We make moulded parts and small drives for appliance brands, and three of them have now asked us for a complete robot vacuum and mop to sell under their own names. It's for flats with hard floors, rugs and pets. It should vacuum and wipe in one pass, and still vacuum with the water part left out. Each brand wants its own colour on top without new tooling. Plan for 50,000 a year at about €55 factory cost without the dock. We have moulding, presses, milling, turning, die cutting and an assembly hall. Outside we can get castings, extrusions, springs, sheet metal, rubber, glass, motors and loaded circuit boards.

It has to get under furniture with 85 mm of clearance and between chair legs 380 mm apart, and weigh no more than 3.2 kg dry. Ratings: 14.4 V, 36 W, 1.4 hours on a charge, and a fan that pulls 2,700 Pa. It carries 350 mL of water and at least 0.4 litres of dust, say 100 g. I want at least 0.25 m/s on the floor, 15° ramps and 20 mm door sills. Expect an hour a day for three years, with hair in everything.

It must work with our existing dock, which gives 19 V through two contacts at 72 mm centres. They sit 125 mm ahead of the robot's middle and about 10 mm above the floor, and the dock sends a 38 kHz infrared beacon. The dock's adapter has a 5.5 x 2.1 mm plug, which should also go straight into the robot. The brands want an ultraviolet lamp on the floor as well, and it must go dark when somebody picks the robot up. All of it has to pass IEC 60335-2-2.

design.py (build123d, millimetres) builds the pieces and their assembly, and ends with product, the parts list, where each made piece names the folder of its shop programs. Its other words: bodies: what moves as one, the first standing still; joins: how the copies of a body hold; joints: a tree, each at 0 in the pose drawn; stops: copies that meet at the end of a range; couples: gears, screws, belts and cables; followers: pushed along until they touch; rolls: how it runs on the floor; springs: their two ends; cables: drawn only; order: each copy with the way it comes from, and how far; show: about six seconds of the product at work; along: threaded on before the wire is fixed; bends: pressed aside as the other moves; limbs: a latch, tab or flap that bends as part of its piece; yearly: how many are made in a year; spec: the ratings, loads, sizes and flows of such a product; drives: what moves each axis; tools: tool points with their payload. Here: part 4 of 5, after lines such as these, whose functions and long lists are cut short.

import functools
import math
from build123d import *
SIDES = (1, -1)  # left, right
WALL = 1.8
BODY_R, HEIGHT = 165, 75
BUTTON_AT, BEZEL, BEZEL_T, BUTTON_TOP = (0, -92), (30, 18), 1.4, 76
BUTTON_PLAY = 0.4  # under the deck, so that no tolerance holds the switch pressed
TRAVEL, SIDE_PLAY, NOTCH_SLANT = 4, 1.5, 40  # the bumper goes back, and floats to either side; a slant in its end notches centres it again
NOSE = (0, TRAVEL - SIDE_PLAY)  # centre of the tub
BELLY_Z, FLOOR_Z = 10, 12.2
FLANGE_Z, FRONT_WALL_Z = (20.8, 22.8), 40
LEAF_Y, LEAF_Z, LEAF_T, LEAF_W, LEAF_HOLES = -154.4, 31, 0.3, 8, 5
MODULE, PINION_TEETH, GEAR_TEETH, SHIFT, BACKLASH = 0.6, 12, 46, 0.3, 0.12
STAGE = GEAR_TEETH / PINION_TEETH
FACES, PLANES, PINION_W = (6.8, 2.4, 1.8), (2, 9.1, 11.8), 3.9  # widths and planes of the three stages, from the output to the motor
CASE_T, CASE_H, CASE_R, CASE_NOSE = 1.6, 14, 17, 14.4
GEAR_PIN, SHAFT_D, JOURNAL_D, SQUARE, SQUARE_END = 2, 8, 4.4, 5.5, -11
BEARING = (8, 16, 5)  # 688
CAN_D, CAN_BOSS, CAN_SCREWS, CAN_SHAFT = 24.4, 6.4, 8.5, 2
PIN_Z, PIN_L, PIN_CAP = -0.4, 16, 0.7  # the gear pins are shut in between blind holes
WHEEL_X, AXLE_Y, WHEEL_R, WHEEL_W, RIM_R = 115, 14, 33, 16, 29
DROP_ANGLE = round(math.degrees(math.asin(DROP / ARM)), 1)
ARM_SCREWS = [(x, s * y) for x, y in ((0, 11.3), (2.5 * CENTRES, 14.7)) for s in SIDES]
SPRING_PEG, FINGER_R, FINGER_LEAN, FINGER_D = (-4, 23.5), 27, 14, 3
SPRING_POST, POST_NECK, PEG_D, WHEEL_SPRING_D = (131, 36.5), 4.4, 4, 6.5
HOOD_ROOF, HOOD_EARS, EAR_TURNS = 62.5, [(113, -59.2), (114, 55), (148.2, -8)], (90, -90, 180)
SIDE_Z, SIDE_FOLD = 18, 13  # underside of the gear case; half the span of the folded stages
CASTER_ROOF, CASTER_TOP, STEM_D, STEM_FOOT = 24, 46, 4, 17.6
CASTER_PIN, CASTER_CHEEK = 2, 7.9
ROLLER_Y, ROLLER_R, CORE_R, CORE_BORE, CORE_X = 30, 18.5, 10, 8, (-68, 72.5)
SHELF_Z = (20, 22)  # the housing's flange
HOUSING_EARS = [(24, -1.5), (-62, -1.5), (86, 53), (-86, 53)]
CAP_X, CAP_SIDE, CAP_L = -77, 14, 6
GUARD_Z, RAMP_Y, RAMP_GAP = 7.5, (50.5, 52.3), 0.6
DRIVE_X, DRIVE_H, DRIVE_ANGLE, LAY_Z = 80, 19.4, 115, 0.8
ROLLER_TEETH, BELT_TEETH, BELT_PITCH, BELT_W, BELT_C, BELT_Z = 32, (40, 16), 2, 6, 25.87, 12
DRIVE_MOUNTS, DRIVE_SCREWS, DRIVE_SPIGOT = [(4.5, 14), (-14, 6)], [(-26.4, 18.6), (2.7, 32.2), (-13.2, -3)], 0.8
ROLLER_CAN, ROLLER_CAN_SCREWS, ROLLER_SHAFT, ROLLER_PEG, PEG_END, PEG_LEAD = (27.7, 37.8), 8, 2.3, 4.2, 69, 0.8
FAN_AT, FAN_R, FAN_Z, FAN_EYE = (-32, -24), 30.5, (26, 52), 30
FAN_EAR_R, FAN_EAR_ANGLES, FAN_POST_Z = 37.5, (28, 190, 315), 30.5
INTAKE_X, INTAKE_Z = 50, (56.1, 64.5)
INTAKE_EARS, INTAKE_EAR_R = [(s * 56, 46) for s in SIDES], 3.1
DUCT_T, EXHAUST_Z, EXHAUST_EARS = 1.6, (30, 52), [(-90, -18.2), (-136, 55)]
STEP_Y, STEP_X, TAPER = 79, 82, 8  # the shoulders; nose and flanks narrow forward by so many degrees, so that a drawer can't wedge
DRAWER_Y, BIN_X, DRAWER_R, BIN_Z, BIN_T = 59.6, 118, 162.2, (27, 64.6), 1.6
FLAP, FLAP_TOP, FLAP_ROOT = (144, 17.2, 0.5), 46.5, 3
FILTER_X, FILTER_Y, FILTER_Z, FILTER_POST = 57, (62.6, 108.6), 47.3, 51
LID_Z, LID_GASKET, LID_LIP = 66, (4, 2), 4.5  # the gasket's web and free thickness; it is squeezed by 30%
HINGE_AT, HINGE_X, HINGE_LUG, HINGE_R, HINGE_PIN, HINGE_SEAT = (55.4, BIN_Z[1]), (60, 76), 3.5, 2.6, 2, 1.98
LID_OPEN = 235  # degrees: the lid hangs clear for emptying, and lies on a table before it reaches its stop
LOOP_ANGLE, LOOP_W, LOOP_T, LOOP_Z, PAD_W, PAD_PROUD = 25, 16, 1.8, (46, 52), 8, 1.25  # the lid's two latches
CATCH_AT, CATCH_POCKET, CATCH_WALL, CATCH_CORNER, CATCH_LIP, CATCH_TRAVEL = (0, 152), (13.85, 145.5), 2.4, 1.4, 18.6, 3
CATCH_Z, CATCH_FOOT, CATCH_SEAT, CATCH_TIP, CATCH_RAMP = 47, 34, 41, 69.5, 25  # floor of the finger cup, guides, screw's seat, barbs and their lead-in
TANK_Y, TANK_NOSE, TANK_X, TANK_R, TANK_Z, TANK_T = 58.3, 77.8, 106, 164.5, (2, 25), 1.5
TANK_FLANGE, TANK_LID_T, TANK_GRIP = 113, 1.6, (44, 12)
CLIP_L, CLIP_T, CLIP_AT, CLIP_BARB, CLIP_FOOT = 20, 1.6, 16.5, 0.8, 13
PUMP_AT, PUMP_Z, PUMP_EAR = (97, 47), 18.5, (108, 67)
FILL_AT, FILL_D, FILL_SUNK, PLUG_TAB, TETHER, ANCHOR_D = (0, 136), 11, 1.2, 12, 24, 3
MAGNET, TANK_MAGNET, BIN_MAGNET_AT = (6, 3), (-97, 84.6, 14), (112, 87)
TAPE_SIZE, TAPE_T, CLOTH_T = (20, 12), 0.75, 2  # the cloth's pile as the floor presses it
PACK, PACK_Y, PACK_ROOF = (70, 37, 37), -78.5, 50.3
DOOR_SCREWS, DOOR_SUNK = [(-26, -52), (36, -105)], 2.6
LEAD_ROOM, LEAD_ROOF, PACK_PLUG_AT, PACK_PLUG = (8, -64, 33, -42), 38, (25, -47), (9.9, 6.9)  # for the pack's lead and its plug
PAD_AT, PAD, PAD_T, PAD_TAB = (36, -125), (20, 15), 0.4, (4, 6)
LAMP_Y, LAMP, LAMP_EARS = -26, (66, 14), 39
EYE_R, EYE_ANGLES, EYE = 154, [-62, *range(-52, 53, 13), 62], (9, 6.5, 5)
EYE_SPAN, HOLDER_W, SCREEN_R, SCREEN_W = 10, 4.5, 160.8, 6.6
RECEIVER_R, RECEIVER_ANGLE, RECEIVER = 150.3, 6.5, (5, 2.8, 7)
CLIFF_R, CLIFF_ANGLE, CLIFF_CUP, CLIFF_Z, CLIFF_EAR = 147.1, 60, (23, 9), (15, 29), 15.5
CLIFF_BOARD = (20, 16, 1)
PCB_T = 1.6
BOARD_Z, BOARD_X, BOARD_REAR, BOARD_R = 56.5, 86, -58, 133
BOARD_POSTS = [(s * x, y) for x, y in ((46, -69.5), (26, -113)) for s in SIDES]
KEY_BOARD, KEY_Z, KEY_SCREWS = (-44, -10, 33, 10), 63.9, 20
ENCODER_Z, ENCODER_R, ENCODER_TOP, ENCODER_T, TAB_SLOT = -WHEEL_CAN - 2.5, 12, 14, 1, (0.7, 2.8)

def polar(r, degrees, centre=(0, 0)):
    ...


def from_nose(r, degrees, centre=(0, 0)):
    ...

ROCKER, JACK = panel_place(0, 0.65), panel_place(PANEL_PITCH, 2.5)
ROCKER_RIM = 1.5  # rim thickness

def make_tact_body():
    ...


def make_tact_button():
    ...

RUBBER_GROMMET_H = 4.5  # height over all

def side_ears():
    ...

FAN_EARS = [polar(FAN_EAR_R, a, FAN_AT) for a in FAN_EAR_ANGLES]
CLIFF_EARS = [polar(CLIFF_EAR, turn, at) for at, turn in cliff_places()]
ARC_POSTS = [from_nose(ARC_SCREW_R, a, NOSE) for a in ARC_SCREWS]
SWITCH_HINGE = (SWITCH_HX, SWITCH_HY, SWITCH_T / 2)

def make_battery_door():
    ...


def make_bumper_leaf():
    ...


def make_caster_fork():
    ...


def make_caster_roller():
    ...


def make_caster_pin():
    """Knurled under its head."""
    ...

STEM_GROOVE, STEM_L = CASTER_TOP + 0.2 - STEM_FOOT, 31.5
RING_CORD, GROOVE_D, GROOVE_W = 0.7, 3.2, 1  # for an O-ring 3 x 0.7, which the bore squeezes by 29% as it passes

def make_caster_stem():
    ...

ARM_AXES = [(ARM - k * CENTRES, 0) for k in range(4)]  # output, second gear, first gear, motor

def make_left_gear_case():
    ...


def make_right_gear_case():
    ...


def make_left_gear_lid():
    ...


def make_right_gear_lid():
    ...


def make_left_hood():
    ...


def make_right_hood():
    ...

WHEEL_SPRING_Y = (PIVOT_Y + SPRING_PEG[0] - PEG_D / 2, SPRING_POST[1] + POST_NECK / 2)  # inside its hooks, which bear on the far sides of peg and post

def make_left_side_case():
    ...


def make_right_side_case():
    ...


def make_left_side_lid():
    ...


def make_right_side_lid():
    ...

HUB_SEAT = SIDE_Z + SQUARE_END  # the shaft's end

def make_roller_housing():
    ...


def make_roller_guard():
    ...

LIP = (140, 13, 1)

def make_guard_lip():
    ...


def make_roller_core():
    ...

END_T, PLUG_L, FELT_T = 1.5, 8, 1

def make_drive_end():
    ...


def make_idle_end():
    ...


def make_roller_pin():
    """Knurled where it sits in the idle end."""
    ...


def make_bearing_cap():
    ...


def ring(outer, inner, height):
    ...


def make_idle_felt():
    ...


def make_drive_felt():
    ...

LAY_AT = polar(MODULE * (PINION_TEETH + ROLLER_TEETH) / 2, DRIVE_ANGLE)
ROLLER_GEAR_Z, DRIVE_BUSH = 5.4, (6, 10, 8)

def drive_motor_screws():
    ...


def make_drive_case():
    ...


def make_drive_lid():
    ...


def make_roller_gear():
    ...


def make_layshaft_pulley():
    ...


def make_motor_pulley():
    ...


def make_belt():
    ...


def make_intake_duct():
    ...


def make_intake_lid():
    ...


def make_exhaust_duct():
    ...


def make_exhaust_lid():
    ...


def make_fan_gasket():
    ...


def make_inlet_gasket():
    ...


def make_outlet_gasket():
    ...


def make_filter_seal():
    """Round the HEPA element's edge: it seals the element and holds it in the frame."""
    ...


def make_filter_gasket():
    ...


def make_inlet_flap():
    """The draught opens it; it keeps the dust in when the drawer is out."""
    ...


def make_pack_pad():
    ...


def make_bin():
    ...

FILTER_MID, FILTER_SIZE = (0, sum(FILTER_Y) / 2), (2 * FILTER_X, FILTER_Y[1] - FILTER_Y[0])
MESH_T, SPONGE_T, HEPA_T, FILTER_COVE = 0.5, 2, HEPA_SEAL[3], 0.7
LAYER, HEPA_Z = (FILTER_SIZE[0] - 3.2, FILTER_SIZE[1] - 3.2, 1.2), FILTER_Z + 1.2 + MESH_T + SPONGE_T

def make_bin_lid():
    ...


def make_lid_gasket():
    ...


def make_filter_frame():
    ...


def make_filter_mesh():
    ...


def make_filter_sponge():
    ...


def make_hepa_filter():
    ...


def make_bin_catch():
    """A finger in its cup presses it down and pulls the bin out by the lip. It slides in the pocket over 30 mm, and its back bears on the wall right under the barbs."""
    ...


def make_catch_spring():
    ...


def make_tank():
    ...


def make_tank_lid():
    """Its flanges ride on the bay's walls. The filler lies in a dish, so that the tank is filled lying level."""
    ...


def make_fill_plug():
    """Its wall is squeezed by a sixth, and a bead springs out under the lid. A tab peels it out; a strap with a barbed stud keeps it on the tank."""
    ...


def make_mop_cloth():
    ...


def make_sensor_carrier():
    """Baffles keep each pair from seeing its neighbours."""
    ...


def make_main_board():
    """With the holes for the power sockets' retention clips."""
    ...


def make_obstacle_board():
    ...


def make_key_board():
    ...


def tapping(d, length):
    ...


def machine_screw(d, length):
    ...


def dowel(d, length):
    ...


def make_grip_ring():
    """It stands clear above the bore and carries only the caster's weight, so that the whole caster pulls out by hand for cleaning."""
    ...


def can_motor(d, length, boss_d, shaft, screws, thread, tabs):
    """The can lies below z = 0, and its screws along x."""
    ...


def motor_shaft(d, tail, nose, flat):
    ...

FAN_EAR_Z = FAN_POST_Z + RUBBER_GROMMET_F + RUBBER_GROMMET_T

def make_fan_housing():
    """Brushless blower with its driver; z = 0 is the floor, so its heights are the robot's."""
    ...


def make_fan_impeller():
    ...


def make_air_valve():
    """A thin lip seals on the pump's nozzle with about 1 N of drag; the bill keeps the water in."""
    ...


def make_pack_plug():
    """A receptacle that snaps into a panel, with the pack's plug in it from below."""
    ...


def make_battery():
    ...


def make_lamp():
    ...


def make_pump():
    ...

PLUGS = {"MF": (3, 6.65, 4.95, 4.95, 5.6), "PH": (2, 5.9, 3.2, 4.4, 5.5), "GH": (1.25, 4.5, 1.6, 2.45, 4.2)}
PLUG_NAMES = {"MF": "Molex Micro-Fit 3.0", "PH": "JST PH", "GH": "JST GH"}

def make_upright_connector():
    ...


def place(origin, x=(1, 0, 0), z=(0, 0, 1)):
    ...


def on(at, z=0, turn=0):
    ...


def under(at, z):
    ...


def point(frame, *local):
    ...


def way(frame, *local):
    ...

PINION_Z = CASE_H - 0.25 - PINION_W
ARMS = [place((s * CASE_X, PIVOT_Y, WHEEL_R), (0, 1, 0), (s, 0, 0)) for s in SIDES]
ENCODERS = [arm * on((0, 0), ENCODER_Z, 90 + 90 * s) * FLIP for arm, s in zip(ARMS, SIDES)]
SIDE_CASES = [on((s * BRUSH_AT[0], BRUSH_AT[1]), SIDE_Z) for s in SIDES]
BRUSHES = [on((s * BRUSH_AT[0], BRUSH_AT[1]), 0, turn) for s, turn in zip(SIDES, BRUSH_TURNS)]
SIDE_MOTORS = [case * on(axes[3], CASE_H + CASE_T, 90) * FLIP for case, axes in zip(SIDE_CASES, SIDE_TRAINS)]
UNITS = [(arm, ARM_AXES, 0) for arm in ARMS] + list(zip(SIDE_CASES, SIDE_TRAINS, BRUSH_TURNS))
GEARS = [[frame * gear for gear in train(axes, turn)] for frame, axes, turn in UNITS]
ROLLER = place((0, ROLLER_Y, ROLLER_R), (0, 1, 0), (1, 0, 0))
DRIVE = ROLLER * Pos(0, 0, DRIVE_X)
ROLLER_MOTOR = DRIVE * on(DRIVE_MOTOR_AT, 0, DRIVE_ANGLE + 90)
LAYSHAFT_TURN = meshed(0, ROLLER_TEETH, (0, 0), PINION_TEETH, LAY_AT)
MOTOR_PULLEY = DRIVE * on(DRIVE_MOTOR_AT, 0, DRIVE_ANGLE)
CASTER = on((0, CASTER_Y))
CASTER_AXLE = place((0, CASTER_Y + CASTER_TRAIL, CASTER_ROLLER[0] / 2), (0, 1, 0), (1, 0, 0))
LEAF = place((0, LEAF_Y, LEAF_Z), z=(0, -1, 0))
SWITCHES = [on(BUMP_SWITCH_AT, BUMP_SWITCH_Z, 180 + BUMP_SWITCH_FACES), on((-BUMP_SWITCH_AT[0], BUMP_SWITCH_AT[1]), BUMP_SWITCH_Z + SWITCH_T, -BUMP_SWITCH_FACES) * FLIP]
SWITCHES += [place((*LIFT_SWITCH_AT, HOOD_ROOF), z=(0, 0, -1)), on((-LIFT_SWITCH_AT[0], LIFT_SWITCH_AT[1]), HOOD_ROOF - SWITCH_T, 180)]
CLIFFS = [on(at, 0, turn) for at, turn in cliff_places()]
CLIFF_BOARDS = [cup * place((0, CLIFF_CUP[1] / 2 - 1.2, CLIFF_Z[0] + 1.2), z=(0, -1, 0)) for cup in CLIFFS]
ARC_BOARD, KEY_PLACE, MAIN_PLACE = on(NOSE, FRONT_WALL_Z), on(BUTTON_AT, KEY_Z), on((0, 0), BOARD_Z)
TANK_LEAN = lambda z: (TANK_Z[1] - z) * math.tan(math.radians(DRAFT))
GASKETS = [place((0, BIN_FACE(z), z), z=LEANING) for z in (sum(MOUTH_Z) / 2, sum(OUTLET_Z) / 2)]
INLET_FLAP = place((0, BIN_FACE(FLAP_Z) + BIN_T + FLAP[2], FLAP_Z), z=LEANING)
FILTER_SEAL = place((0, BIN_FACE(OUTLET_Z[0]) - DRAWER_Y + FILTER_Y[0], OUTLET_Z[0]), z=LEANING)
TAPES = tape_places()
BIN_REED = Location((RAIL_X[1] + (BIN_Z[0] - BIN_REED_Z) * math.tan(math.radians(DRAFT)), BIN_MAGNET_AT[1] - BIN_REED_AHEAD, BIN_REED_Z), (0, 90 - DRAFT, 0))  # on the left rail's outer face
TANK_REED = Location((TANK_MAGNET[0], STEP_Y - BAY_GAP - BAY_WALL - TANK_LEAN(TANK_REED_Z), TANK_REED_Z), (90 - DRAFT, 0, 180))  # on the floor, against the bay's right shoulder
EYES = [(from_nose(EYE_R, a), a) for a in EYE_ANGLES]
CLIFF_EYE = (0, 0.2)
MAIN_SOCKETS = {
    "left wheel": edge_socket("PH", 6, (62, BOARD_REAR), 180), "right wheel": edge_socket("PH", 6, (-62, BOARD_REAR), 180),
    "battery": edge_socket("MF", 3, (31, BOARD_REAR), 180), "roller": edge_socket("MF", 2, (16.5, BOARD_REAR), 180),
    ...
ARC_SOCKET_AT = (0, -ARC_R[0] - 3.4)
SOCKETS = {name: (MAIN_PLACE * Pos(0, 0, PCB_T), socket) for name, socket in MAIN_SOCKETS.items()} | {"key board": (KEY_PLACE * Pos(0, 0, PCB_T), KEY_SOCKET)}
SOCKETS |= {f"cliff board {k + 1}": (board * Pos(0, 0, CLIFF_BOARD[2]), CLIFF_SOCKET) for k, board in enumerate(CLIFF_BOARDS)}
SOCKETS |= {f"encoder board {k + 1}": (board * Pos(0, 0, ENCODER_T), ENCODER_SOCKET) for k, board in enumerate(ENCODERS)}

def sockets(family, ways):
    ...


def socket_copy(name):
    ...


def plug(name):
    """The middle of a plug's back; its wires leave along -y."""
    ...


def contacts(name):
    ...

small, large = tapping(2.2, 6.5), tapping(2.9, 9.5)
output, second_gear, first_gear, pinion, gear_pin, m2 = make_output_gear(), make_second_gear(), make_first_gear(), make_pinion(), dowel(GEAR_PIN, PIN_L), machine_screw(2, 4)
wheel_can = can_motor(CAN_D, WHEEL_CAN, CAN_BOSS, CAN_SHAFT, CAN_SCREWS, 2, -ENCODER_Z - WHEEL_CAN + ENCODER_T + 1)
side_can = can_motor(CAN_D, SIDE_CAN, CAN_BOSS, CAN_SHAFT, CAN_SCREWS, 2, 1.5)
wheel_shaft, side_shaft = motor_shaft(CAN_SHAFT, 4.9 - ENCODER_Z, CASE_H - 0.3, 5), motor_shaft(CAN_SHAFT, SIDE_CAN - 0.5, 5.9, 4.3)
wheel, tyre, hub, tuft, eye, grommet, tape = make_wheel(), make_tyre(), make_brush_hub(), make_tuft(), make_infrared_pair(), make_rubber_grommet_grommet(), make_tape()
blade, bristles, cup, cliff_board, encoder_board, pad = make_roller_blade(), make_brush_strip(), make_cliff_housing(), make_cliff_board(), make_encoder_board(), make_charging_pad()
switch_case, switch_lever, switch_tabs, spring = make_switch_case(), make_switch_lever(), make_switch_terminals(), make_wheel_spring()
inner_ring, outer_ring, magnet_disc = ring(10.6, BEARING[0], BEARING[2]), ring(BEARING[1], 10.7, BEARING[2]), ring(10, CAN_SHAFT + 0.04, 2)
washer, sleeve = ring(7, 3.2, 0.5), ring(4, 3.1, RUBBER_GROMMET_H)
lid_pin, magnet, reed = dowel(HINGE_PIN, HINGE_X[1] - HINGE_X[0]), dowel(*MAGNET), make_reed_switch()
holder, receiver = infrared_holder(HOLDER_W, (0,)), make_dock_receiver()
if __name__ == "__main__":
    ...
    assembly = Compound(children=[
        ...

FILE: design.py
        LEAF * make_bumper_leaf(),  # Bumper leaf-1
        *[LEAF * on((s * LEAF_HOLES, 0), LEAF_T) * small for s in SIDES],  # Leaf screw
        *[at * switch_case for at in SWITCHES],  # Microswitch
        *[at * switch_lever for at in SWITCHES],  # Microswitch lever
        *[at * switch_tabs for at in SWITCHES],  # Microswitch terminals
        ARMS[0] * make_left_gear_case(),  # Left gear case-1
        ARMS[1] * make_right_gear_case(),  # Right gear case-1
        ARMS[0] * make_left_gear_lid(),  # Left gear lid-1
        ARMS[1] * make_right_gear_lid(),  # Right gear lid-1
        *[arm * on(at, CASE_H + CASE_T) * small for arm in ARMS for at in ARM_SCREWS],  # Arm screw
        *[arm * wheel_can for arm in ARMS],  # Wheel motor
        *[gears[3] * Pos(0, 0, -PINION_Z) * wheel_shaft for gears in GEARS[:2]],  # Wheel rotor
        *[arm * on((s * CAN_SCREWS, 0), CASE_T) * m2 for arm in ARMS for s in SIDES],  # Motor screw
        *[at * encoder_board for at in ENCODERS],  # Encoder board
        *[at * Pos(0, 0, ENCODER_T + 1.8) * magnet_disc for at in ENCODERS],  # Encoder magnet
        *[gears[0] * output for gears in GEARS],  # Output gear
        *[gears[1] * second_gear for gears in GEARS],  # Second gear
        *[gears[2] * first_gear for gears in GEARS],  # First gear
        *[gears[3] * pinion for gears in GEARS],  # Pinion
        *[frame * on(at, PIN_Z) * gear_pin for frame, axes, _ in UNITS for at in axes[1:3]],  # Gear pin
        *[arm * on(ARM_AXES[0], -BEARING[2]) * outer_ring for arm in ARMS],  # Bearing outer ring
        *[arm * on(ARM_AXES[0], -BEARING[2]) * inner_ring for arm in ARMS],  # Bearing inner ring
        *[arm * on(ARM_AXES[0]) * wheel for arm in ARMS],  # Wheel
        *[arm * on(ARM_AXES[0]) * tyre for arm in ARMS],  # Tyre
        *[arm * under(ARM_AXES[0], SQUARE_END - 0.2 - WALL) * large for arm in ARMS],  # Wheel screw
        *[place((s * SPRING_POST[0], WHEEL_SPRING_Y[0], WHEEL_R + SPRING_PEG[1]), z=(0, 1, 0)) * spring for s in SIDES],  # Wheel spring
        Location() * make_left_hood(),  # Left hood-1
        Location() * make_right_hood(),  # Right hood-1
        *[on((s * x, y), WHEEL_R + 2) * large for s in SIDES for x, y in HOOD_EARS],  # Hood screw
        SIDE_CASES[0] * make_left_side_case(),  # Left side case-1
        SIDE_CASES[1] * make_right_side_case(),  # Right side case-1
        SIDE_CASES[0] * make_left_side_lid(),  # Left side lid-1
        SIDE_CASES[1] * make_right_side_lid(),  # Right side lid-1
        *[at * side_can for at in SIDE_MOTORS],  # Brush motor
        *[gears[3] * under((0, 0), CASE_H + CASE_T - PINION_Z) * side_shaft for gears in GEARS[2:]],  # Brush rotor
        *[at * on((s * CAN_SCREWS, 0), CASE_T) * m2 for at in SIDE_MOTORS for s in SIDES],  # Motor screw
        *[on(at, SIDE_Z + CASE_H + CASE_T) * large for at in side_ears()],  # Side screw
        *[at * hub for at in BRUSHES],  # Brush hub
        *[at * Rot(0, 0, 120 * k) * tuft for at in BRUSHES for k in range(3)],  # Tuft
        *[at * under((0, 0), HUB_SEAT - 1.6) * large for at in BRUSHES],  # Brush screw
        CASTER * make_caster_fork(),  # Caster fork-1
        CASTER * Pos(0, 0, STEM_FOOT) * make_caster_stem(),  # Caster stem-1
        CASTER * Pos(0, 0, STEM_FOOT + STEM_GROOVE + RING_CORD / 2) * make_grip_ring(),  # Caster clip-1
        CASTER_AXLE * make_caster_roller(),  # Caster roller-1
        CASTER_AXLE * under((0, 0), CASTER_CHEEK) * make_caster_pin(),  # Caster pin-1
        Location() * make_roller_housing(),  # Roller housing-1
        *[on(at, SHELF_Z[1]) * large for at in HOUSING_EARS],  # Housing screw
        Location() * make_roller_guard(),  # Roller guard-1
        place((0, RAMP_Y[1] + LIP[2], LIP[1] / 2 + 0.1), z=(0, -1, 0)) * make_guard_lip(),  # Guard lip-1
        ROLLER * Pos(0, 0, CORE_X[0]) * make_roller_core(),  # Roller core-1
        *[ROLLER * on((0, 0), CORE_X[0] + 0.1, a) * blade for a in (0, 180)],  # Roller blade
        *[ROLLER * on((0, 0), CORE_X[0] + 0.1, a) * bristles for a in (90, 270)],  # Brush strip
        ROLLER * Pos(0, 0, CORE_X[1]) * make_drive_end(),  # Drive end-1
        ROLLER * Pos(0, 0, CORE_X[1] + END_T) * make_drive_felt(),  # Drive felt-1
        ROLLER * under((0, 0), CORE_X[0]) * make_idle_end(),  # Idle end-1
        ROLLER * Pos(0, 0, CAP_X) * make_idle_felt(),  # Idle felt-1
        ROLLER * Pos(0, 0, CAP_X - CAP_L + 1.9) * make_roller_pin(),  # Roller pin-1
        ROLLER * Pos(0, 0, CAP_X - CAP_L) * make_bearing_cap(),  # Bearing cap-1
        ROLLER * Pos(0, 0, CAP_X - CAP_L + 2) * ring(6, 3.05, CAP_L - 2.1),  # Cap bush-1
        DRIVE * make_drive_case(),  # Drive case-1
        DRIVE * make_drive_lid(),  # Drive lid-1
        *[DRIVE * on(at, WALL + DRIVE_SPIGOT) * small for at in DRIVE_MOUNTS],  # Drive screw

        *[DRIVE * on(at, DRIVE_H + CASE_T) * small for at in DRIVE_SCREWS],  # Drive screw
        DRIVE * Pos(0, 0, ROLLER_GEAR_Z - 0.1 - DRIVE_BUSH[2]) * ring(DRIVE_BUSH[1], DRIVE_BUSH[0], DRIVE_BUSH[2]),  # Drive bush-1
        DRIVE * make_roller_gear(),  # Roller gear-1
        DRIVE * on(LAY_AT, LAY_Z) * dowel(3, 20),  # Layshaft-1
        DRIVE * on(LAY_AT, 0, LAYSHAFT_TURN) * make_layshaft_pulley(),  # Layshaft pulley-1
        MOTOR_PULLEY * make_motor_pulley(),  # Motor pulley-1
        DRIVE * on(LAY_AT, BELT_Z, DRIVE_ANGLE) * make_belt(),  # Belt-1
        ROLLER_MOTOR * can_motor(*ROLLER_CAN, 10, ROLLER_SHAFT, ROLLER_CAN_SCREWS, 2.5, 4),  # Roller motor-1
        MOTOR_PULLEY * motor_shaft(ROLLER_SHAFT, ROLLER_CAN[1], 17, 9),  # Roller rotor-1
        *[DRIVE * on(at, WALL) * machine_screw(2.5, 4) for at in drive_motor_screws()],  # Roller motor screw
        on(FAN_AT) * make_fan_housing(),  # Fan-1
        on(FAN_AT) * make_fan_impeller(),  # Impeller-1
        *[on(at, FAN_EAR_Z) * grommet for at in FAN_EARS],  # Fan grommet
        *[on(at, FAN_POST_Z) * sleeve for at in FAN_EARS],  # Fan sleeve
        *[on(at, FAN_POST_Z + RUBBER_GROMMET_H) * washer for at in FAN_EARS],  # Fan washer
        *[on(at, FAN_POST_Z + RUBBER_GROMMET_H + 0.5) * tapping(2.9, 13) for at in FAN_EARS],  # Fan screw
        on(FAN_AT, FAN_Z[1]) * make_fan_gasket(),  # Fan gasket-1
        Location() * make_intake_duct(),  # Intake duct-1
        Location() * make_intake_lid(),  # Intake lid-1
        *[on(at, INTAKE_Z[0]) * small for at in INTAKE_EARS],  # Intake screw
        Location() * make_exhaust_duct(),  # Exhaust duct-1
        Location() * make_exhaust_lid(),  # Exhaust lid-1
        *[on(at, EXHAUST_Z[0]) * large for at in EXHAUST_EARS],  # Exhaust screw
        Location() * make_bin(),  # Bin-1
        Location() * make_bin_lid(),  # Bin lid-1
        on((0, 0), LID_Z - LID_GASKET[1]) * make_lid_gasket(),  # Lid gasket-1
        *[place((s * HINGE_X[0], *HINGE_AT), (0, 1, 0), (s, 0, 0)) * lid_pin for s in SIDES],  # Lid pin
        GASKETS[0] * make_inlet_gasket(),  # Inlet gasket-1
        GASKETS[1] * make_outlet_gasket(),  # Outlet gasket-1
        INLET_FLAP * make_inlet_flap(),  # Inlet flap-1
        Location() * make_filter_frame(),  # Filter frame-1
        FILTER_SEAL * make_filter_gasket(),  # Filter gasket-1
        on(FILTER_MID, FILTER_Z + 1.2) * make_filter_mesh(),  # Filter mesh-1
        on(FILTER_MID, FILTER_Z + 1.2 + MESH_T) * make_filter_sponge(),  # Filter sponge-1
        on(FILTER_MID, HEPA_Z) * make_hepa_filter(),  # HEPA filter-1
        on(FILTER_MID, HEPA_Z) * make_filter_seal(),  # Filter seal-1
        Location() * make_bin_catch(),  # Bin catch-1
        on(CATCH_AT, BIN_Z[0] + BIN_T) * make_catch_spring(),  # Catch spring-1
        on(CATCH_AT, CATCH_SEAT) * washer,  # Catch washer-1
        on(CATCH_AT, CATCH_SEAT + 0.5) * large,  # Catch screw-1
        on(BIN_MAGNET_AT, BIN_Z[0] + BIN_T) * magnet,  # Drawer magnet-1
        Location() * make_tank(),  # Tank-1
        Location() * make_tank_lid(),  # Tank lid-1
        on(FILL_AT, TANK_Z[1] + TANK_LID_T - FILL_SUNK) * make_fill_plug(),  # Fill plug-1
        place((PUMP_AT[0], STEP_Y + TANK_LEAN(PUMP_Z) - 0.05, PUMP_Z), z=(0, -1, 0)) * make_air_valve(),  # Air valve-1
        Location(TANK_MAGNET) * magnet,  # Drawer magnet-2
        *[at * Pos(0, 0, TAPE_T) * tape for at in TAPES],  # Hook tape
        *[at * tape for at in TAPES],  # Loop tape
        Location() * make_mop_cloth(),  # Mop cloth-1
        on(PUMP_AT, PUMP_Z) * make_pump(),  # Pump-1
        on(PUMP_EAR, PUMP_Z + 1.6) * small,  # Pump screw-1
        *[at * reed for at in (BIN_REED, TANK_REED)],  # Reed switch
        on((0, PACK_Y), BELLY_Z + WALL) * make_battery(),  # Battery-1
        on((0, PACK_Y), PACK_ROOF - 2) * make_pack_pad(),  # Pack pad-1
        on(PACK_PLUG_AT, LEAD_ROOF) * make_pack_plug(),  # Pack plug-1
        on((0, 0), BELLY_Z) * make_battery_door(),  # Battery door-1
        *[under(at, BELLY_Z + DOOR_SUNK) * large for at in DOOR_SCREWS],  # Door screw
        *[on((s * PAD_AT[0], PAD_AT[1]), BELLY_Z - PAD_T) * pad for s in SIDES],  # Charging pad
        on((0, LAMP_Y)) * make_lamp(),  # Lamp-1
        *[on((s * LAMP_EARS, LAMP_Y), 19.5) * small for s in SIDES],  # Lamp screw
        *[at * cup for at in CLIFFS],  # Cliff housing
        *[at * cliff_board for at in CLIFF_BOARDS],  # Cliff board
        *[on(at, CLIFF_Z[1]) * small for at in CLIFF_EARS],  # Cliff screw
        *[ARC_BOARD * on(at, PCB_T, a) * Pos(-EYE_SPAN / 2, 0) * holder for at, a in EYES],  # Infrared emitter
        *[ARC_BOARD * on(at, PCB_T, a) * Pos(EYE_SPAN / 2, 0) * holder for at, a in EYES],  # Phototransistor
        *[ARC_BOARD * on(from_nose(RECEIVER_R, s * RECEIVER_ANGLE), PCB_T, s * RECEIVER_ANGLE) * receiver for s in SIDES],  # Dock receiver
        *[at * on(CLIFF_EYE, CLIFF_BOARD[2]) * eye for at in CLIFF_BOARDS],  # Infrared pair
        ARC_BOARD * make_obstacle_board(),  # Obstacle board-1
        ARC_BOARD * on(ARC_SOCKET_AT, PCB_T) * make_upright_connector(),  # Upright plug-1
        on(NOSE) * make_sensor_carrier(),  # Sensor carrier-1
        *[on(at, FRONT_WALL_Z + PCB_T + EYE[2] + 1.9) * tapping(2.2, 13) for at in ARC_POSTS],  # Carrier screw
        MAIN_PLACE * make_main_board(),  # Main board-1
        *[on(at, BOARD_Z + PCB_T) * large for at in BOARD_POSTS],  # Board screw
        KEY_PLACE * make_key_board(),  # Key board-1
        KEY_PLACE * Pos(0, 0, PCB_T) * make_tact_body(),  # Tact switch-1
        KEY_PLACE * Pos(0, 0, PCB_T) * make_tact_button(),  # Tact plunger-1
        *[KEY_PLACE * under((s * KEY_SCREWS, 0), 0) * small for s in SIDES],  # Key screw
        *sockets("MF", 2),  # Plug MF2
        *sockets("MF", 3),  # Plug MF3
        *sockets("PH", 2),  # Plug PH2
        *sockets("PH", 3),  # Plug PH3
        *sockets("PH", 4),  # Plug PH4
        *sockets("PH", 6),  # Plug PH6
        *sockets("GH", 2),  # Plug GH2
        *sockets("GH", 4),  # Plug GH4
        *sockets("GH", 5),  # Plug GH5
        *sockets("GH", 6),  # Plug GH6
        *sockets("GH", 10),  # Plug GH10
    ])


# ---- The product
def named(piece, *numbers):
    return [f"{piece}-{n}" for n in numbers]


def first(piece, count):
    return named(piece, *range(1, count + 1))


def nth(piece, each, k):
    """The k-th lot of so many copies."""
    return named(piece, *range(k * each + 1, (k + 1) * each + 1))


def put(copies, side=None, travel=40, **more):
    return {"put": [copies] if isinstance(copies, str) else copies} | ({"from": side, "travel": travel} if side else {}) | more


def group(name, *steps):
    return {"group": name, "steps": list(steps)}


def hinge(name, base, frame, **more):
    return {"name": name, "type": "hinge", "on": base, "moves": name, "at": point(frame, 0, 0, 0), "axis": way(frame, 0, 0, 1)} | more


def bought(name, material, finish, grams, **more):
    return {"bought": name, "material": material, "finish": finish, "grams": grams} | more


def microswitch(n):
    return [f"Microswitch{part}-{n}" for part in ("", " lever", " terminals")]


def motor(piece, rotor, name, grams, shaft_grams, screws, thread, pitch):
    threads = [{"male": False, "d": thread, "pitch": pitch, "from": [s * screws, 0, 0], "to": [s * screws, 0, -3.5]} for s in SIDES]
    return {piece: bought(name, "steel", "zinc steel", grams, threads=threads), rotor: bought(name, "steel", "steel", shaft_grams)}


UP, DOWN, FORE, AFT, LEFT, RIGHT = [0, 0, 1], [0, 0, -1], [0, -1, 0], [0, 1, 0], [1, 0, 0], [-1, 0, 0]
HANDS = ("left", "right")
SLATE, BLACK, GREY, WHITE, SMOKE = "#4a515d plastic", "#17181b plastic", "#a9a9a4 plastic", "white plastic", "#34383f plastic"

MADE = {
    ("PC-ABS V0", BLACK): ["Chassis", "Battery door"],
    ("ABS", SLATE): ["Top shell", "Bumper"],
    ("ABS", "chrome"): ["Bezel"],
    ("ABS", "#d6d4d5 paint"): ["Button"],
    ("PC", "clear"): ["Light guide"],
    ("PC", "#140d0d plastic"): ["Front pane", "Left pane", "Right pane", "Cliff housing"],
    ("TPE", "#2a2d33 plastic"): ["Roller blade"],
    ("TPU", "#2a2d33 plastic"): ["Bumper rib"],
    ("TPU", "#2b2c2e plastic"): ["Tyre"],
    ("TPU", "#4d525b plastic"): ["Brush hub"],
    ("ABS", BLACK): ["Bumper strip", "Wheel", "Left hood", "Right hood", "Roller housing", "Drive case", "Drive lid", "Sensor carrier"],
    ("ABS", "#5b626e plastic"): ["Roller guard", "Roller core", "Drive end", "Filter frame"],
    ("ABS", GREY): ["Intake duct", "Intake lid", "Exhaust duct", "Exhaust lid"],
    ("ABS", SMOKE): ["Bin", "Bin lid", "Tank", "Tank lid"],
    ("acetal (POM)", WHITE): ["Pinion", "Second gear", "Layshaft pulley", "Motor pulley", "Caster roller"],
    ("acetal (POM)", BLACK): ["Left gear case", "Right gear case", "Left gear lid", "Right gear lid", "Left side case", "Right side case",
        "Left side lid", "Right side lid", "Caster fork", "Idle end", "Bearing cap", "Bin catch"],
    ("PA6", "#e6e0cc plastic"): ["First gear", "Output gear", "Roller gear"],
    ("silicone", "grey rubber"): ["Fill plug"],
    ("rubber EPDM", "black rubber"): ["Guard lip", "Inlet flap"],
    ("foam", "dark grey foam"): ["Fan gasket", "Inlet gasket", "Outlet gasket", "Filter gasket", "Filter seal", "Lid gasket", "Pack pad", "Filter sponge"],
    ("felt", "grey felt"): ["Drive felt", "Idle felt"],
    ("fabric", "#7f9cc0 fabric"): ["Mop cloth"],
    ("fabric", "white fabric"): ["Filter mesh"],
    ("spring steel", "steel"): ["Wheel spring"],
    ("stainless steel 304", "stainless steel"): ["Catch spring", "Caster stem", "Caster pin", "Roller pin"],
    ("stainless spring steel 301", "stainless steel"): ["Bumper leaf"],
    ("brass C260", "nickel"): ["Charging pad"],
    ("FR4", "#1d5c34 plastic"): ["Main board", "Obstacle board", "Key board", "Cliff board", "Encoder board"],
}
STANDARD = {
    "TAPPING 2.9x9.5": ["Shell screw", "Wheel screw", "Hood screw", "Side screw", "Brush screw", "Housing screw", "Exhaust screw", "Catch screw", "Door screw", "Board screw"],
    "TAPPING 2.2x6.5": ["Leaf screw", "Arm screw", "Drive screw", "Intake screw", "Pump screw", "Lamp screw", "Cliff screw", "Key screw"],
    "TAPPING 2.2x13": ["Strip screw", "Carrier screw"], "TAPPING 2.9x13": ["Fan screw"],
    "ISO7045 M2x4": ["Motor screw"], "ISO7045 M2.5x4": ["Roller motor screw"],  # these are set with thread-locker
    "ISO7089 M3": ["Catch washer", "Fan washer"],
    "ISO2338 2x16": ["Gear pin"], "ISO2338 3x20": ["Layshaft"], "MAGNET 6x3": ["Drawer magnet"], "ORING 3x0.7": ["Caster clip"],
    "BEARING 688": ["Bearing outer ring", "Bearing inner ring"],
}
MICROSWITCH, TACT = "subminiature microswitch with lever, 13 x 6, 3 A, PCB", "tactile switch 6 x 6 x 5, surface mount, 1.6 N"
ROCKER_SWITCH, BLOWER, TAPE = "rectangular rocker switch 15 x 10.5, cut-out 13.5 x 8.5, 1-pole, 3 A", "brushless blower motor 14.4 V 20 W with wheel, volute and driver, 2700 Pa", "hook and loop tape 12 mm"

pieces = {name: {"folder": name.lower().replace(" ", "_"), "material": material, "finish": finish} for (material, finish), names in MADE.items() for name in names}
pieces["Bumper leaf"]["flexible"] = True
pieces |= {name: {"bought": size} for size, names in STANDARD.items() for name in names}
pieces |= motor("Wheel motor", "Wheel rotor", "brushed DC motor 370, 12 V 3 W, 5600 rpm, with flatted shaft and tail shaft", 50, 1.2, CAN_SCREWS, 2, 0.4)
pieces |= motor("Brush motor", "Brush rotor", "brushed DC motor 310, 12 V 1.5 W, 9000 rpm, with flatted shaft", 27, 0.6, CAN_SCREWS, 2, 0.4)
pieces |= motor("Roller motor", "Roller rotor", "brushed DC motor 385, 12 V 8 W, 9500 rpm, with flatted 17 mm shaft", 75, 1.7, ROLLER_CAN_SCREWS, 2.5, 0.45)
pieces |= {
    "Top plate": bought("toughened glass 3 mm, cut to a 298 disc with one slot, coloured on the back", "glass", "#666c7b paint", 520),
    "Fan": bought(BLOWER, "pbt", GREY, 100), "Impeller": bought(BLOWER, "pbt", WHITE, 20),
    "Fan grommet": bought("rubber grommet for a 6 mm hole, 6 x 4, 1.5 mm panel", "rubber", "black rubber", 0.23, flexible=True),
    "Lid pin": bought("knurled hinge pin for plastics, 2 x 16", "stainless steel 304", "stainless steel", 0.39),  # the knurl, which bites in the outer lug, isn't drawn
    "Fan sleeve": bought("steel spacer sleeve 3.1 x 4 x 4.5", "steel", "zinc steel", 0.18),
    "Air valve": bought("silicone duckbill valve for a 6 mm hole and a 3 mm nozzle", "silicone", "grey rubber", 0.2),
    "Pack plug": bought("Molex Micro-Fit 3.0 3-way panel connector with plug", "pa66", "black plastic", 1.6),
    "Battery": bought("lithium-ion battery pack 4S1P 18650, 14.4 V 3500 mAh, with protection board and thermistor", "pvc", "#7cc66a plastic", 205),
    "Pump": bought("micro air pump 12 V 0.6 W with check valve", "pbt", WHITE, 14),
    "Lamp": bought("UV-C lamp module 12 V 1 W with quartz window", "pc", "#b7aee0 plastic", 12),
    "Reed switch": bought("reed switch, moulded, 14 x 3.2", "pbt", "black plastic", 0.4),
    "Infrared pair": bought("reflective infrared sensor, side-looking, 940 nm", "pbt", "black plastic", 0.4),
    "Infrared emitter": bought("infrared emitter 3 mm, 940 nm, in a right-angle holder", "pbt", "black plastic", 0.2),
    "Phototransistor": bought("phototransistor 3 mm, in a right-angle holder", "pbt", "black plastic", 0.2),
    "Dock receiver": bought("infrared receiver TSOP38238, 38 kHz, side-looking", "epoxy", "black plastic", 0.2),
    "Encoder magnet": bought("ferrite ring magnet 10 x 2 x 2, 8 poles", "ferrite", "dark grey plastic", 0.6),
    "Microswitch": bought(MICROSWITCH, "pbt", "black plastic", 0.45), "Microswitch lever": bought(MICROSWITCH, "stainless steel 301", "stainless steel", 0.1),
    "Microswitch terminals": bought(MICROSWITCH, "brass", "silver-plated", 0.066),
    "Tact switch": bought(TACT, "pa6", "black plastic", 0.25), "Tact plunger": bought(TACT, "pom", "grey plastic", 0.034),
    "Rocker housing": bought(ROCKER_SWITCH, "pa66", "black plastic", 1.4), "Rocker": bought(ROCKER_SWITCH, "pa66", "black plastic", 0.5),
    "Charging socket": bought("DC barrel socket 5.5 x 2.1, snap-in, 24 V 2 A", "pa66", "black plastic", 1.5),
    "Belt": bought("timing belt round-tooth 2 mm, 6 wide, endless, 110 long, 55 teeth", "rubber", "black rubber", 0.8, flexible=True),
    "Drive bush": bought("sintered bronze bush 6 x 10 x 8", "sintered bronze", "bronze", 2.7), "Cap bush": bought("sintered bronze bush 3 x 6 x 4", "sintered bronze", "bronze", 0.6),
    "Tuft": bought("nylon bristle tuft, 3 mm root, 56 long", "nylon", "#53565c plastic", 0.4, flexible=True),
    "Brush strip": bought("nylon strip brush with T foot, 140 long", "nylon", "#222326 plastic", 3),
    "HEPA filter": bought("pleated HEPA filter element 107 x 39 x 6", "paper", "white paper", 5),
    "Hook tape": bought(TAPE, "fabric", "black fabric", 0.6), "Loop tape": bought(TAPE, "fabric", "white fabric", 0.5),
    "Upright plug": bought("JST GH 10-way top-entry connector with plug", "pa66", "#efe9d6 plastic", 0.6),
}
pieces |= {f"Plug {family}{ways}": bought(f"{PLUG_NAMES[family]} {ways}-way side-entry connector with plug", "pa66", "#efe9d6 plastic",
    round(0.06 * PLUGS[family][0] * (ways + 2), 1)) for _, (family, ways, _, _) in SOCKETS.values()}

HOOKS, LOOPS, PULL_OUT = first("Hook tape", len(TAPES)), first("Loop tape", len(TAPES)), 230
LOOP_GIVE, CLIP_GIVE = 7, 6  # degrees
limbs = [{"name": "inlet flap", "of": "Inlet flap-1", "box": [[-FLAP[0], -FLAP[1], -1], [FLAP[0], FLAP[1] / 2 - FLAP_ROOT, 2]],
          "at": point(INLET_FLAP, 0, FLAP[1] / 2 - FLAP_ROOT, 0), "axis": LEFT, "range": [0, 70]}]  # it bends in an arc
for s, hand in zip(SIDES, HANDS):
    root = Rot(0, 0, -s * LOOP_ANGLE) * Pos(0, DRAWER_R + 1, LID_Z - LID_LIP - 0.1)
    x, y, z = point(root, 0, 0, 0)
    limbs.append({"name": f"{hand} lid latch", "of": "Bin lid-1", "box": [[x - 9, y - 6, LOOP_Z[0] - 1], [x + 9, y + 6, z]], "at": [x, y, z], "axis": way(root, 1, 0, 0), "range": [0, LOOP_GIVE]})
    x, y = polar(CLIP_L / 4, -90 - TAPER, (STEP_X - CLIP_T / 2, STEP_Y))
    limbs.append({"name": f"{hand} tank clip", "of": "Tank-1", "box": [[s * (TANK_NOSE + 3) - 3.4, TANK_Y, CLIP_FOOT - 1], [s * (TANK_NOSE + 3) + 3.4, round(y, 2), TANK_Z[1] + 1]],
                  "at": [round(s * x, 2), round(y, 2), PUMP_Z], "axis": [0, 0, -s], "range": [0, CLIP_GIVE]})

bodies = {
    "frame": [],
    "bumper": ["Bumper-1", "Bumper strip-1", "Bumper rib-1", "Front pane-1", "Left pane-1", "Right pane-1", *first("Strip screw", 6)],
    "button": ["Button-1"], "tact plunger": ["Tact plunger-1"], "rocker": ["Rocker-1"], "fan": ["Impeller-1"],
    "caster": ["Caster fork-1", "Caster stem-1", "Caster clip-1", "Caster pin-1"], "caster roller": ["Caster roller-1"],
    "roller": ["Roller core-1", *first("Roller blade", 2), *first("Brush strip", 2), "Drive end-1", "Drive felt-1", "Idle end-1", "Idle felt-1", "Roller pin-1", "Roller gear-1"],
    "layshaft": ["Layshaft pulley-1"], "roller rotor": ["Roller rotor-1", "Motor pulley-1"],
    "drawer": ["Bin-1", "Inlet gasket-1", "Outlet gasket-1", "Inlet flap-1", "Filter frame-1", "Filter gasket-1", "Filter mesh-1", "Filter sponge-1",
        "HEPA filter-1", "Filter seal-1", "Catch spring-1", "Catch washer-1", "Catch screw-1", "Drawer magnet-1", *first("Lid pin", 2)],
    "catch": ["Bin catch-1"], "lid": ["Bin lid-1", "Lid gasket-1"],
    "tank": ["Tank-1", "Tank lid-1", "Fill plug-1", "Air valve-1", "Drawer magnet-2", *HOOKS, *LOOPS, "Mop cloth-1"],
}
joints = [
    {"name": "bumper", "type": "slide", "on": "frame", "moves": "bumper", "at": [0, -BODY_R, LEAF_Z], "axis": AFT, "range": [0, TRAVEL]},  # it also floats sideways and yaws in its notches
    {"name": "button", "type": "slide", "on": "frame", "moves": "button", "at": [*BUTTON_AT, BUTTON_TOP], "axis": DOWN, "range": [-BUTTON_PLAY, 0.25]},
    {"name": "tact plunger", "type": "slide", "on": "frame", "moves": "tact plunger", "at": [*BUTTON_AT, KEY_Z + PCB_T + 5], "axis": DOWN, "range": [0, 0.25]},
    {"name": "drawer", "type": "slide", "on": "frame", "moves": "drawer", "at": [0, DRAWER_R, BIN_Z[0]], "axis": AFT, "range": [0, PULL_OUT], "comes_out": True, "after": {"catch": CATCH_TRAVEL}},
    {"name": "tank", "type": "slide", "on": "frame", "moves": "tank", "at": [0, TANK_R, TANK_Z[1]], "axis": AFT, "range": [0, PULL_OUT], "comes_out": True,
     "after": {f"{hand} tank clip": CLIP_GIVE for hand in HANDS}},
    {"name": "lid", "type": "hinge", "on": "drawer", "moves": "lid", "at": [0, *HINGE_AT], "axis": LEFT, "range": [0, LID_OPEN], "lifted": True,  # with the bin in the hand
     "after": {"catch": CATCH_TRAVEL, "drawer": PULL_OUT} | {f"{hand} lid latch": LOOP_GIVE for hand in HANDS}},
    {"name": "catch", "type": "slide", "on": "drawer", "moves": "catch", "at": [*CATCH_AT, CATCH_Z], "axis": DOWN, "range": [0, CATCH_TRAVEL]},
    hinge("rocker", "frame", ROCKER * place((0, 0, ROCKER_RIM / 2), z=(0, 1, 0)), range=[0, 22], holds_by=["Rocker-1", "Rocker housing-1"]),
    hinge("fan", "frame", on(FAN_AT, FAN_Z[0] + 12)), hinge("caster", "frame", CASTER * Pos(0, 0, CASTER_ROOF)), hinge("caster roller", "caster", CASTER_AXLE),
    hinge("roller", "frame", ROLLER), hinge("layshaft", "frame", DRIVE * on(LAY_AT, BELT_Z)), hinge("roller rotor", "frame", ROLLER_MOTOR),
]
couples = [
    {"follows": "layshaft", "drive": "roller", "ratio": -ROLLER_TEETH / PINION_TEETH, "between": ["Layshaft pulley-1", "Roller gear-1"]},
    {"follows": "roller rotor", "drive": "layshaft", "between": ["Motor pulley-1", "Layshaft pulley-1"], "belt": "Belt-1"},
]
drives = [
    {"joint": "roller", "by": ["Roller motor-1", "Roller rotor-1"], "rated": 0.045, "peak": 0.25, "speed": 7200},
    {"joint": "fan", "by": ["Fan-1", "Impeller-1"], "rated": 0.01, "peak": 0.02, "speed": 90000},
]
followers = [{"joint": "tact plunger", "between": ["Tact plunger-1", "Button-1"], "toward": -1}]
springs = [{"copy": "Catch spring-1", "from": ["drawer", [*CATCH_AT, BIN_Z[0] + BIN_T]], "to": ["catch", [*CATCH_AT, CATCH_SEAT - 2]]}]
stops = [{"joint": "bumper", "at": at, "between": ["Bumper strip-1", "Chassis-1"]} for at in (0, TRAVEL)]
stops.append({"joint": "lid", "at": LID_OPEN, "between": ["Bin lid-1", "Bin-1"]})
OBSTACLE_PARTS = [*first("Infrared emitter", len(EYES)), *first("Phototransistor", len(EYES)), *first("Dock receiver", 2), "Upright plug-1"]
joins = [
    ["Top plate-1", "Top shell-1", "glue"], ["Bezel-1", "Top shell-1", "glue"], ["Light guide-1", "Top shell-1", "glue"],
    ["Rocker housing-1", "Top shell-1", "snap"], ["Charging socket-1", "Top shell-1", "snap"], ["Tact switch-1", "Key board-1", "solder"],
    *[[f"{side} pane-1", "Bumper-1", "glue"] for side in ("Front", "Left", "Right")], ["Bumper rib-1", "Bumper-1", "glue"],
    ["Caster stem-1", "Caster fork-1", "press"], ["Caster pin-1", "Caster fork-1", "press"], ["Caster clip-1", "Caster stem-1", "press"],
    ["Roller guard-1", "Roller housing-1", "snap"], ["Roller guard-1", "Chassis-1", "snap"], ["Guard lip-1", "Roller guard-1", "glue"],
    ["Drive end-1", "Roller core-1", "press"], ["Idle end-1", "Roller core-1", "press"], ["Roller pin-1", "Idle end-1", "press"], ["Drive felt-1", "Drive end-1", "glue"],
    ["Cap bush-1", "Bearing cap-1", "press"], ["Drive bush-1", "Drive case-1", "press"], ["Layshaft-1", "Drive case-1", "press"], ["Motor pulley-1", "Roller rotor-1", "press"],
    ["Intake lid-1", "Intake duct-1", "weld"], ["Exhaust lid-1", "Exhaust duct-1", "weld"], ["Tank lid-1", "Tank-1", "weld"],  # ultrasonic; the ribs that melt aren't drawn
    ["Fan gasket-1", "Fan-1", "glue"], ["Filter gasket-1", "Filter frame-1", "glue"], ["Pack plug-1", "Chassis-1", "snap"],
    ["Inlet flap-1", "Bin-1", "glue"],  # along its top strip only
    ["Lid gasket-1", "Bin lid-1", "glue"], *[[shaft, "Bin-1", "press"] for shaft in first("Lid pin", 2)], ["Drawer magnet-1", "Bin-1", "glue"],
    ["Inlet gasket-1", "Bin-1", "glue"], ["Outlet gasket-1", "Bin-1", "glue"], ["Filter mesh-1", "Filter frame-1", "glue"],
    ["Filter seal-1", "HEPA filter-1", "glue"], ["Filter seal-1", "Filter frame-1", "press"],
    ["Fill plug-1", "Tank lid-1", "press"], ["Air valve-1", "Tank-1", "press"], ["Drawer magnet-2", "Tank-1", "glue"],
    *[[tape, "Tank-1", "glue"] for tape in HOOKS], *[[tape, "Mop cloth-1", "sew"] for tape in LOOPS],
    *[[reed, "Chassis-1", "glue"] for reed in first("Reed switch", 2)], ["Pack pad-1", "Chassis-1", "glue"], *[[pad, "Chassis-1", "glue"] for pad in first("Charging pad", 2)],
    *[[eye, "Obstacle board-1", "solder"] for eye in OBSTACLE_PARTS],
    *[[socket_copy(name), "Main board-1", "solder"] for name in MAIN_SOCKETS], [socket_copy("key board"), "Key board-1", "solder"],
    *[[switch, holder, "glue"] for switch, holder in zip(first("Microswitch", 4), ("Chassis-1", "Chassis-1", "Left hood-1", "Right hood-1"))],
]
bench = []  # what is built aside
for n in (1, 2, 3):
    board, eye, socket = f"Cliff board-{n}", f"Infrared pair-{n}", socket_copy(f"cliff board {n}")
    joins += [[eye, board, "solder"], [socket, board, "solder"], [board, f"Cliff housing-{n}", "glue"]]
    bench += [group(f"cliff board {n}", put(board), put([eye, socket], way(CLIFF_BOARDS[n - 1], 0, 0, 1), 10)),
        group(f"cliff sensor {n}", put(f"Cliff housing-{n}"), put(f"@cliff board {n}", UP, 20))]


def gear_train(k, name, base, kind, rotor, case):
    """Joints, meshes and joins of one three-stage train, and the steps that put its gears in."""
    frame, axes, _ = UNITS[k]
    chain = [name, f"{name} second gear", f"{name} first gear", f"{name} rotor"]
    gears = [f"{piece}-{k + 1}" for piece in ("Output gear", "Second gear", "First gear", "Pinion")]
    for body, gear, at, z in zip(chain, gears, axes, (PLANES[0], *PLANES)):
        bodies[body] = [gear]
        joints.append(hinge(body, base, frame * on(at, z)))
    bodies[chain[3]].append(rotor)
    couples.extend({"follows": chain[i + 1], "drive": chain[i], "ratio": -STAGE, "between": [gears[i + 1], gears[i]]} for i in range(3))
    joins.extend([[gears[3], rotor, "press"], *[[shaft, case, "press"] for shaft in nth("Gear pin", 2, k)]])
    drives.append({"joint": name, "by": [rotor.replace("rotor", "motor"), rotor]} | kind)
    return [put(copies, way(frame, 0, 0, 1), 30) for copies in (nth("Gear pin", 2, k), *gears[:3])]


for k, (s, hand) in enumerate(zip(SIDES, HANDS)):
    n, title, outward, inward = k + 1, hand.title(), [s, 0, 0], [-s, 0, 0]
    arm, case, socket = f"{hand} arm", f"{title} gear case-1", socket_copy(f"encoder board {k + 1}")
    bodies[arm] = [case, f"{title} gear lid-1", f"Wheel motor-{n}", f"Encoder board-{n}", socket, f"Bearing outer ring-{n}",
        *nth("Arm screw", 4, k), *nth("Motor screw", 2, k), *nth("Gear pin", 2, k)]
    joints.append(hinge(arm, "frame", ARMS[k], axis=RIGHT, range=[0, DROP_ANGLE], lifted=True))
    stops += [{"joint": arm, "at": 0, "between": [case, f"{title} hood-1"]}, {"joint": arm, "at": DROP_ANGLE, "between": [case, "Chassis-1"]}]
    springs.append({"copy": f"Wheel spring-{n}", **{end: [body, [s * SPRING_POST[0], y, WHEEL_R + SPRING_PEG[1]]] for end, body, y in zip(("from", "to"), (arm, "frame"), WHEEL_SPRING_Y)}})
    gears = gear_train(k, f"{hand} wheel", arm, {"rated": 0.18, "peak": 0.5, "speed": 520}, f"Wheel rotor-{n}", case)
    bodies[f"{hand} wheel"] += [f"Wheel-{n}", f"Tyre-{n}", f"Wheel screw-{n}", f"Bearing inner ring-{n}"]
    bodies[f"{hand} wheel rotor"].append(f"Encoder magnet-{n}")
    joins += [[f"Tyre-{n}", f"Wheel-{n}", "overmould"], [f"Bearing outer ring-{n}", case, "press"], [f"Encoder magnet-{n}", f"Wheel rotor-{n}", "glue"],
              [f"Encoder board-{n}", f"Wheel motor-{n}", "solder"], [socket, f"Encoder board-{n}", "solder"]]
    bench += [group(f"{hand} motor", put([f"Wheel motor-{n}", f"Wheel rotor-{n}"]), put(f"Encoder board-{n}", inward, 10), put([socket, f"Encoder magnet-{n}"], inward, 10)),
              group(f"{hand} wheel", put(f"Wheel-{n}"), put(f"Tyre-{n}", in_place="poured")),  # injected round the wheel in a second mould
              group(arm, put(case), put([f"Bearing outer ring-{n}", f"Bearing inner ring-{n}"], inward, 10),
                  put(f"@{hand} motor", inward), put(nth("Motor screw", 2, k), outward, 20), *gears,
                    put(f"Pinion-{n}", outward, 10), put(f"{title} gear lid-1", outward, 10), put(nth("Arm screw", 4, k), outward, 10),
                    put(f"@{hand} wheel", inward, 30), put(f"Wheel screw-{n}", inward, 20)),
              group(f"{hand} hood", put(f"{title} hood-1"), put(microswitch(n + 2), DOWN))]
    for m, body, pusher in ((n, f"{hand} bump lever", "Bumper-1"), (n + 2, f"{hand} lift lever", case)):
        bodies[body] = [f"Microswitch lever-{m}"]
        joints.append(hinge(body, "frame", SWITCHES[m - 1] * place(SWITCH_HINGE, z=(0, 0, -1)), range=[0, 10.5]))
        followers.append({"joint": body, "between": [f"Microswitch lever-{m}", pusher], "toward": -1})
    gears = gear_train(k + 2, f"{hand} brush", "frame", {"rated": 0.05, "peak": 0.2, "speed": 840}, f"Brush rotor-{n}", f"{title} side case-1")
    bodies[f"{hand} brush"] += [f"Brush hub-{n}", f"Brush screw-{n}", *nth("Tuft", 3, k)]
    joins += [[tuft, f"Brush hub-{n}", "press"] for tuft in nth("Tuft", 3, k)]  # each is folded in under a wire staple
    bench += [group(f"{hand} side gears", put(f"{title} side case-1"), *gears),
              group(f"{hand} side motor", put(f"{title} side lid-1"), put([f"Brush motor-{n}", f"Brush rotor-{n}"], UP, 15),
                  put([*nth("Motor screw", 2, k + 2), f"Pinion-{n + 2}"], DOWN, 10)),
              group(f"{hand} brush", put(f"Brush hub-{n}"), *[put(tuft, way(BRUSHES[k] * Rot(0, 0, 120 * i), 1, 0, 0), 10) for i, tuft in enumerate(nth("Tuft", 3, k))])]

bench += [
    group("caster", put("Caster fork-1"), put("Caster stem-1", DOWN, 50), put("Caster roller-1", DOWN, 20), put("Caster pin-1", LEFT, 30), put("Caster clip-1", UP, 5)),
    group("belt drive", put("Layshaft pulley-1"), put("Belt-1", LEFT, 15)),
    group("roller unit", put("Drive case-1"), put(["Drive bush-1", "Layshaft-1"], LEFT, 30),
        put(["Roller motor-1", "Roller rotor-1"], RIGHT, 25), put(first("Roller motor screw", 2), LEFT, 25),
          put("Roller housing-1", RIGHT, 10), put(first("Drive screw", 2), LEFT, 25), put("Roller gear-1", LEFT),
          put("@belt drive", LEFT, 25), put("Motor pulley-1", LEFT, 20), put("Drive lid-1", LEFT, 15),
          put(named("Drive screw", 3, 4, 5), LEFT, 10)),
    group("cap", put("Bearing cap-1"), put("Cap bush-1", LEFT, 10)),
    group("roller", put("Roller core-1"), put([*first("Roller blade", 2), *first("Brush strip", 2)], LEFT, 150),
        put("Drive end-1", LEFT, 15), put("Drive felt-1", LEFT, 5), put("Idle end-1", RIGHT, 15),
          put("Idle felt-1", RIGHT, 5), put("@cap", RIGHT, 10), put("Roller pin-1", RIGHT, 20)),
    group("guard", put("Roller guard-1"), put("Guard lip-1", AFT, 15)),
    group("exhaust", put("Exhaust duct-1"), put("Exhaust lid-1", UP, 10)),
    group("intake", put("Intake duct-1"), put("Intake lid-1", UP, 10)),
    group("fan", put(["Fan-1", "Impeller-1"]), put([*first("Fan grommet", 3), "Fan gasket-1"], UP, 25), put(first("Fan sleeve", 3), UP, 25)),
    group("obstacle board", put("Obstacle board-1"), put(OBSTACLE_PARTS, UP, 10)),
    group("main board", put("Main board-1"), put([socket_copy(name) for name in MAIN_SOCKETS], UP, 10)),
    group("key board", put("Key board-1"), put(["Tact switch-1", "Tact plunger-1"], UP, 10), put(socket_copy("key board"), UP, 10)),
    group("shell", put("Top shell-1"), put(["Button-1", "Light guide-1"], DOWN, 60), put("@key board", DOWN, 60), put(first("Key screw", 2), DOWN, 60),
          put(["Rocker housing-1", "Rocker-1"], way(ROCKER, 0, 0, 1), 25), put("Charging socket-1", way(JACK, 0, 0, 1), 25)),
    group("bumper", put("Bumper-1"), put("Front pane-1", FORE, 10), put("Left pane-1", LEFT, 50), put("Right pane-1", RIGHT, 50), put("Bumper rib-1", FORE, 130)),
    group("cloth", put("Mop cloth-1"), put(LOOPS, UP, 10)),

    group("tank", put("Tank-1"), put("Drawer magnet-2", UP, 25), put("Air valve-1", FORE, 15), put("Tank lid-1", UP, 10), put("Fill plug-1", UP, 10), put(HOOKS, DOWN, 10), put("@cloth", DOWN, 15)),
    group("element", put("HEPA filter-1"), put("Filter seal-1", UP, 10)),
    group("filter", put("Filter frame-1"), put("Filter mesh-1", UP, 20), put("Filter sponge-1", UP, 20), put("@element", UP, 20), put("Filter gasket-1", FORE, 10)),
    group("lid", put("Bin lid-1"), put("Lid gasket-1", DOWN, 25)),
    group("drawer", put("Bin-1"), put(["Inlet gasket-1", "Outlet gasket-1"], FORE, 10), put("Inlet flap-1", path=[[0, 3, 0], [0, 0, 45]]),
        put(["Catch spring-1", "Drawer magnet-1"], UP, 45), put("Bin catch-1", UP, 40), put("Catch washer-1", UP, 30), put("Catch screw-1", UP, 40), put("@filter", UP, 25),
        put("@lid", path=[[0, PAD_PROUD + 0.1, 0], [0, 0, 25]]), put("Lid pin-1", LEFT, 20), put("Lid pin-2", RIGHT, 20)),
]
order = [
    *bench, put("Chassis-1"), put([*first("Charging pad", 2), "Pack pad-1"], DOWN, 45), put(["Lamp-1", "Pump-1", *first("Reed switch", 2), "Pack plug-1"], UP), put([*first("Lamp screw", 2), "Pump screw-1"], UP),
    *[put(f"@cliff sensor {n}", UP) for n in (1, 2, 3)], put(first("Cliff screw", 3), UP), put("@caster", DOWN),
    *[put(f"@{hand} side {part}", UP, 50) for hand in HANDS for part in ("gears", "motor")], put(first("Side screw", 6), UP),
    *[put(microswitch(n), UP, 20) for n in (1, 2)], put("Bumper leaf-1", FORE, 10), put(first("Leaf screw", 2), FORE, 10),
    put("@roller unit", UP, 60), put(first("Housing screw", 4), UP), *[put(f"@{hand} arm", UP, 70) for hand in HANDS],
    *[put(f"@{hand} hood", UP) for hand in HANDS], put(first("Hood screw", 6), UP),
    put(first("Wheel spring", 2), path=[[0, -8, 2], [0, 0, 25]], turn={"at": [0, WHEEL_SPRING_Y[1], WHEEL_R + SPRING_PEG[1] + WHEEL_SPRING_D / 2], "axis": RIGHT, "angle": 12}),
    put("@exhaust", UP, 45), put(first("Exhaust screw", 2), UP, 45),
    put("@fan", path=[[3, 0, 0], [0, 0, 45]]), put(first("Fan washer", 3), UP), put(first("Fan screw", 3), UP), put("@intake", UP, 25), put(first("Intake screw", 2), UP, 20),
    put("@obstacle board", UP, 35), put("Sensor carrier-1", UP, 30), put(first("Carrier screw", 4), UP), put("@main board", UP, 20), put(first("Board screw", 4), UP, 20),
    put("@drawer", AFT, 115),
    put("@shell", UP, 60), put(first("Shell screw", 6), DOWN, 55), put("@bumper", UP, 60), put("Bumper strip-1", DOWN, 25), put(first("Strip screw", 6), DOWN, 25),
    put("Bezel-1", UP, 10), put("Top plate-1", UP, 10), put("Battery-1", DOWN, 45), put("Battery door-1", DOWN, 15), put(first("Door screw", 2), DOWN, 15), put("@tank", AFT, 115),
    put("@roller", path=[[-5.9, 0, 0], [0, 0, -45]]), put("@guard", DOWN, 30), *[put(f"@{hand} brush", DOWN, 20) for hand in HANDS], put(first("Brush screw", 2), DOWN, 20),
]

# ---- Electrics
# Rails   DOCK  19 V 0.6 A, from the floor pads or the side socket; feeds the MAX1873 charger, which holds 0.55 A and 16.8 V by itself
#         BAT   14.4 V from the pack, with its protection and thermistor; slow 5 A fuse on the main board
#         VM    14.4 V, 2.5 A at work, since the controller reads the sum on a shunt in this rail and slows the fan to hold it at 36 W, and 8 A for a moment if all drives stall; a 15 A P-FET switches it, and the rocker carries only the FET's gate current
#         3V3   3.3 V 0.6 A from the AP63203 converter, for the controller, Wi-Fi and all sensors; diodes feed it from VM or DOCK, so a flat robot wakes on its dock
# Loads   wheel motors     a DRV8871 bridge each, limited to 0.64 A   cables "left wheel", "right wheel"
#         roller motor     AO3400A low side with a shunt, 0.9 A at work and 3.7 A stalled    cable "roller"
#         brush motors     an AO3400A and a shunt each, 0.5 A stalled cables "left brush", "right brush"
#         fan              its own driver, 1.4 A; speed in, pulses out    cable "fan"
#         pump, lamp       an AO3400A each, 0.1 A                     cables "pump", "lamp"
#         Pulse width keeps the 12 V motors, pump and lamp at 12 V; the pump runs in pulses, for three rates of flow. A jam shows on a shunt, and the controller stops that motor
# Inputs  wheel encoders   two timer inputs each                      in the wheel cables
#         obstacle pairs   multiplexer to one converter input         cable "obstacle", with the dock receivers
#         cliff pairs      a converter input each                     cables "left cliff", "front cliff", "right cliff"; a comparator each passes only the pair's own pulses, and the lamp's supply is cut unless all three do
#         bump, bin and tank switches   pulled-up inputs              cables of those names
#         lift switches    normally closed, in series in the lamp's supply   cables "left lift", "right lift"; a dropped wheel or a broken lead puts the lamp out and stops the drives
#         start key        pulled-up input; it pauses all drives      cable "key"
WIRE = {"MF": 1.6, "PH": 1.1, "GH": 0.8}  # over the insulation
COLOURS = ("red", "black", "white", "yellow", "blue", "green", "orange", "grey", "brown", "white")
POWER_COLOURS = {"battery": ("red", "white", "black"), "roller": ("black", "red")}  # BAT, NTC, GND; low side, VM
LANE_Z = HOOD_ROOF + WALL + 1.6  # over the hoods


def core(colour, d, start, leaving, points, end, toward, body="frame"):
    through = [["frame", list(start), leaving], *[["frame", [round(v, 2) for v in p]] for p in points], [body, [round(v, 2) for v in end], list(toward)]]
    return {"d": d, "finish": f"{colour} rubber", "through": through}


def wire(name, k, d, *rest):
    """One core, from a contact of a plug on the main board."""
    return core(POWER_COLOURS.get(name, COLOURS)[k], d, contacts(name)[k], way(plug(name), 0, -1, 0), *rest)
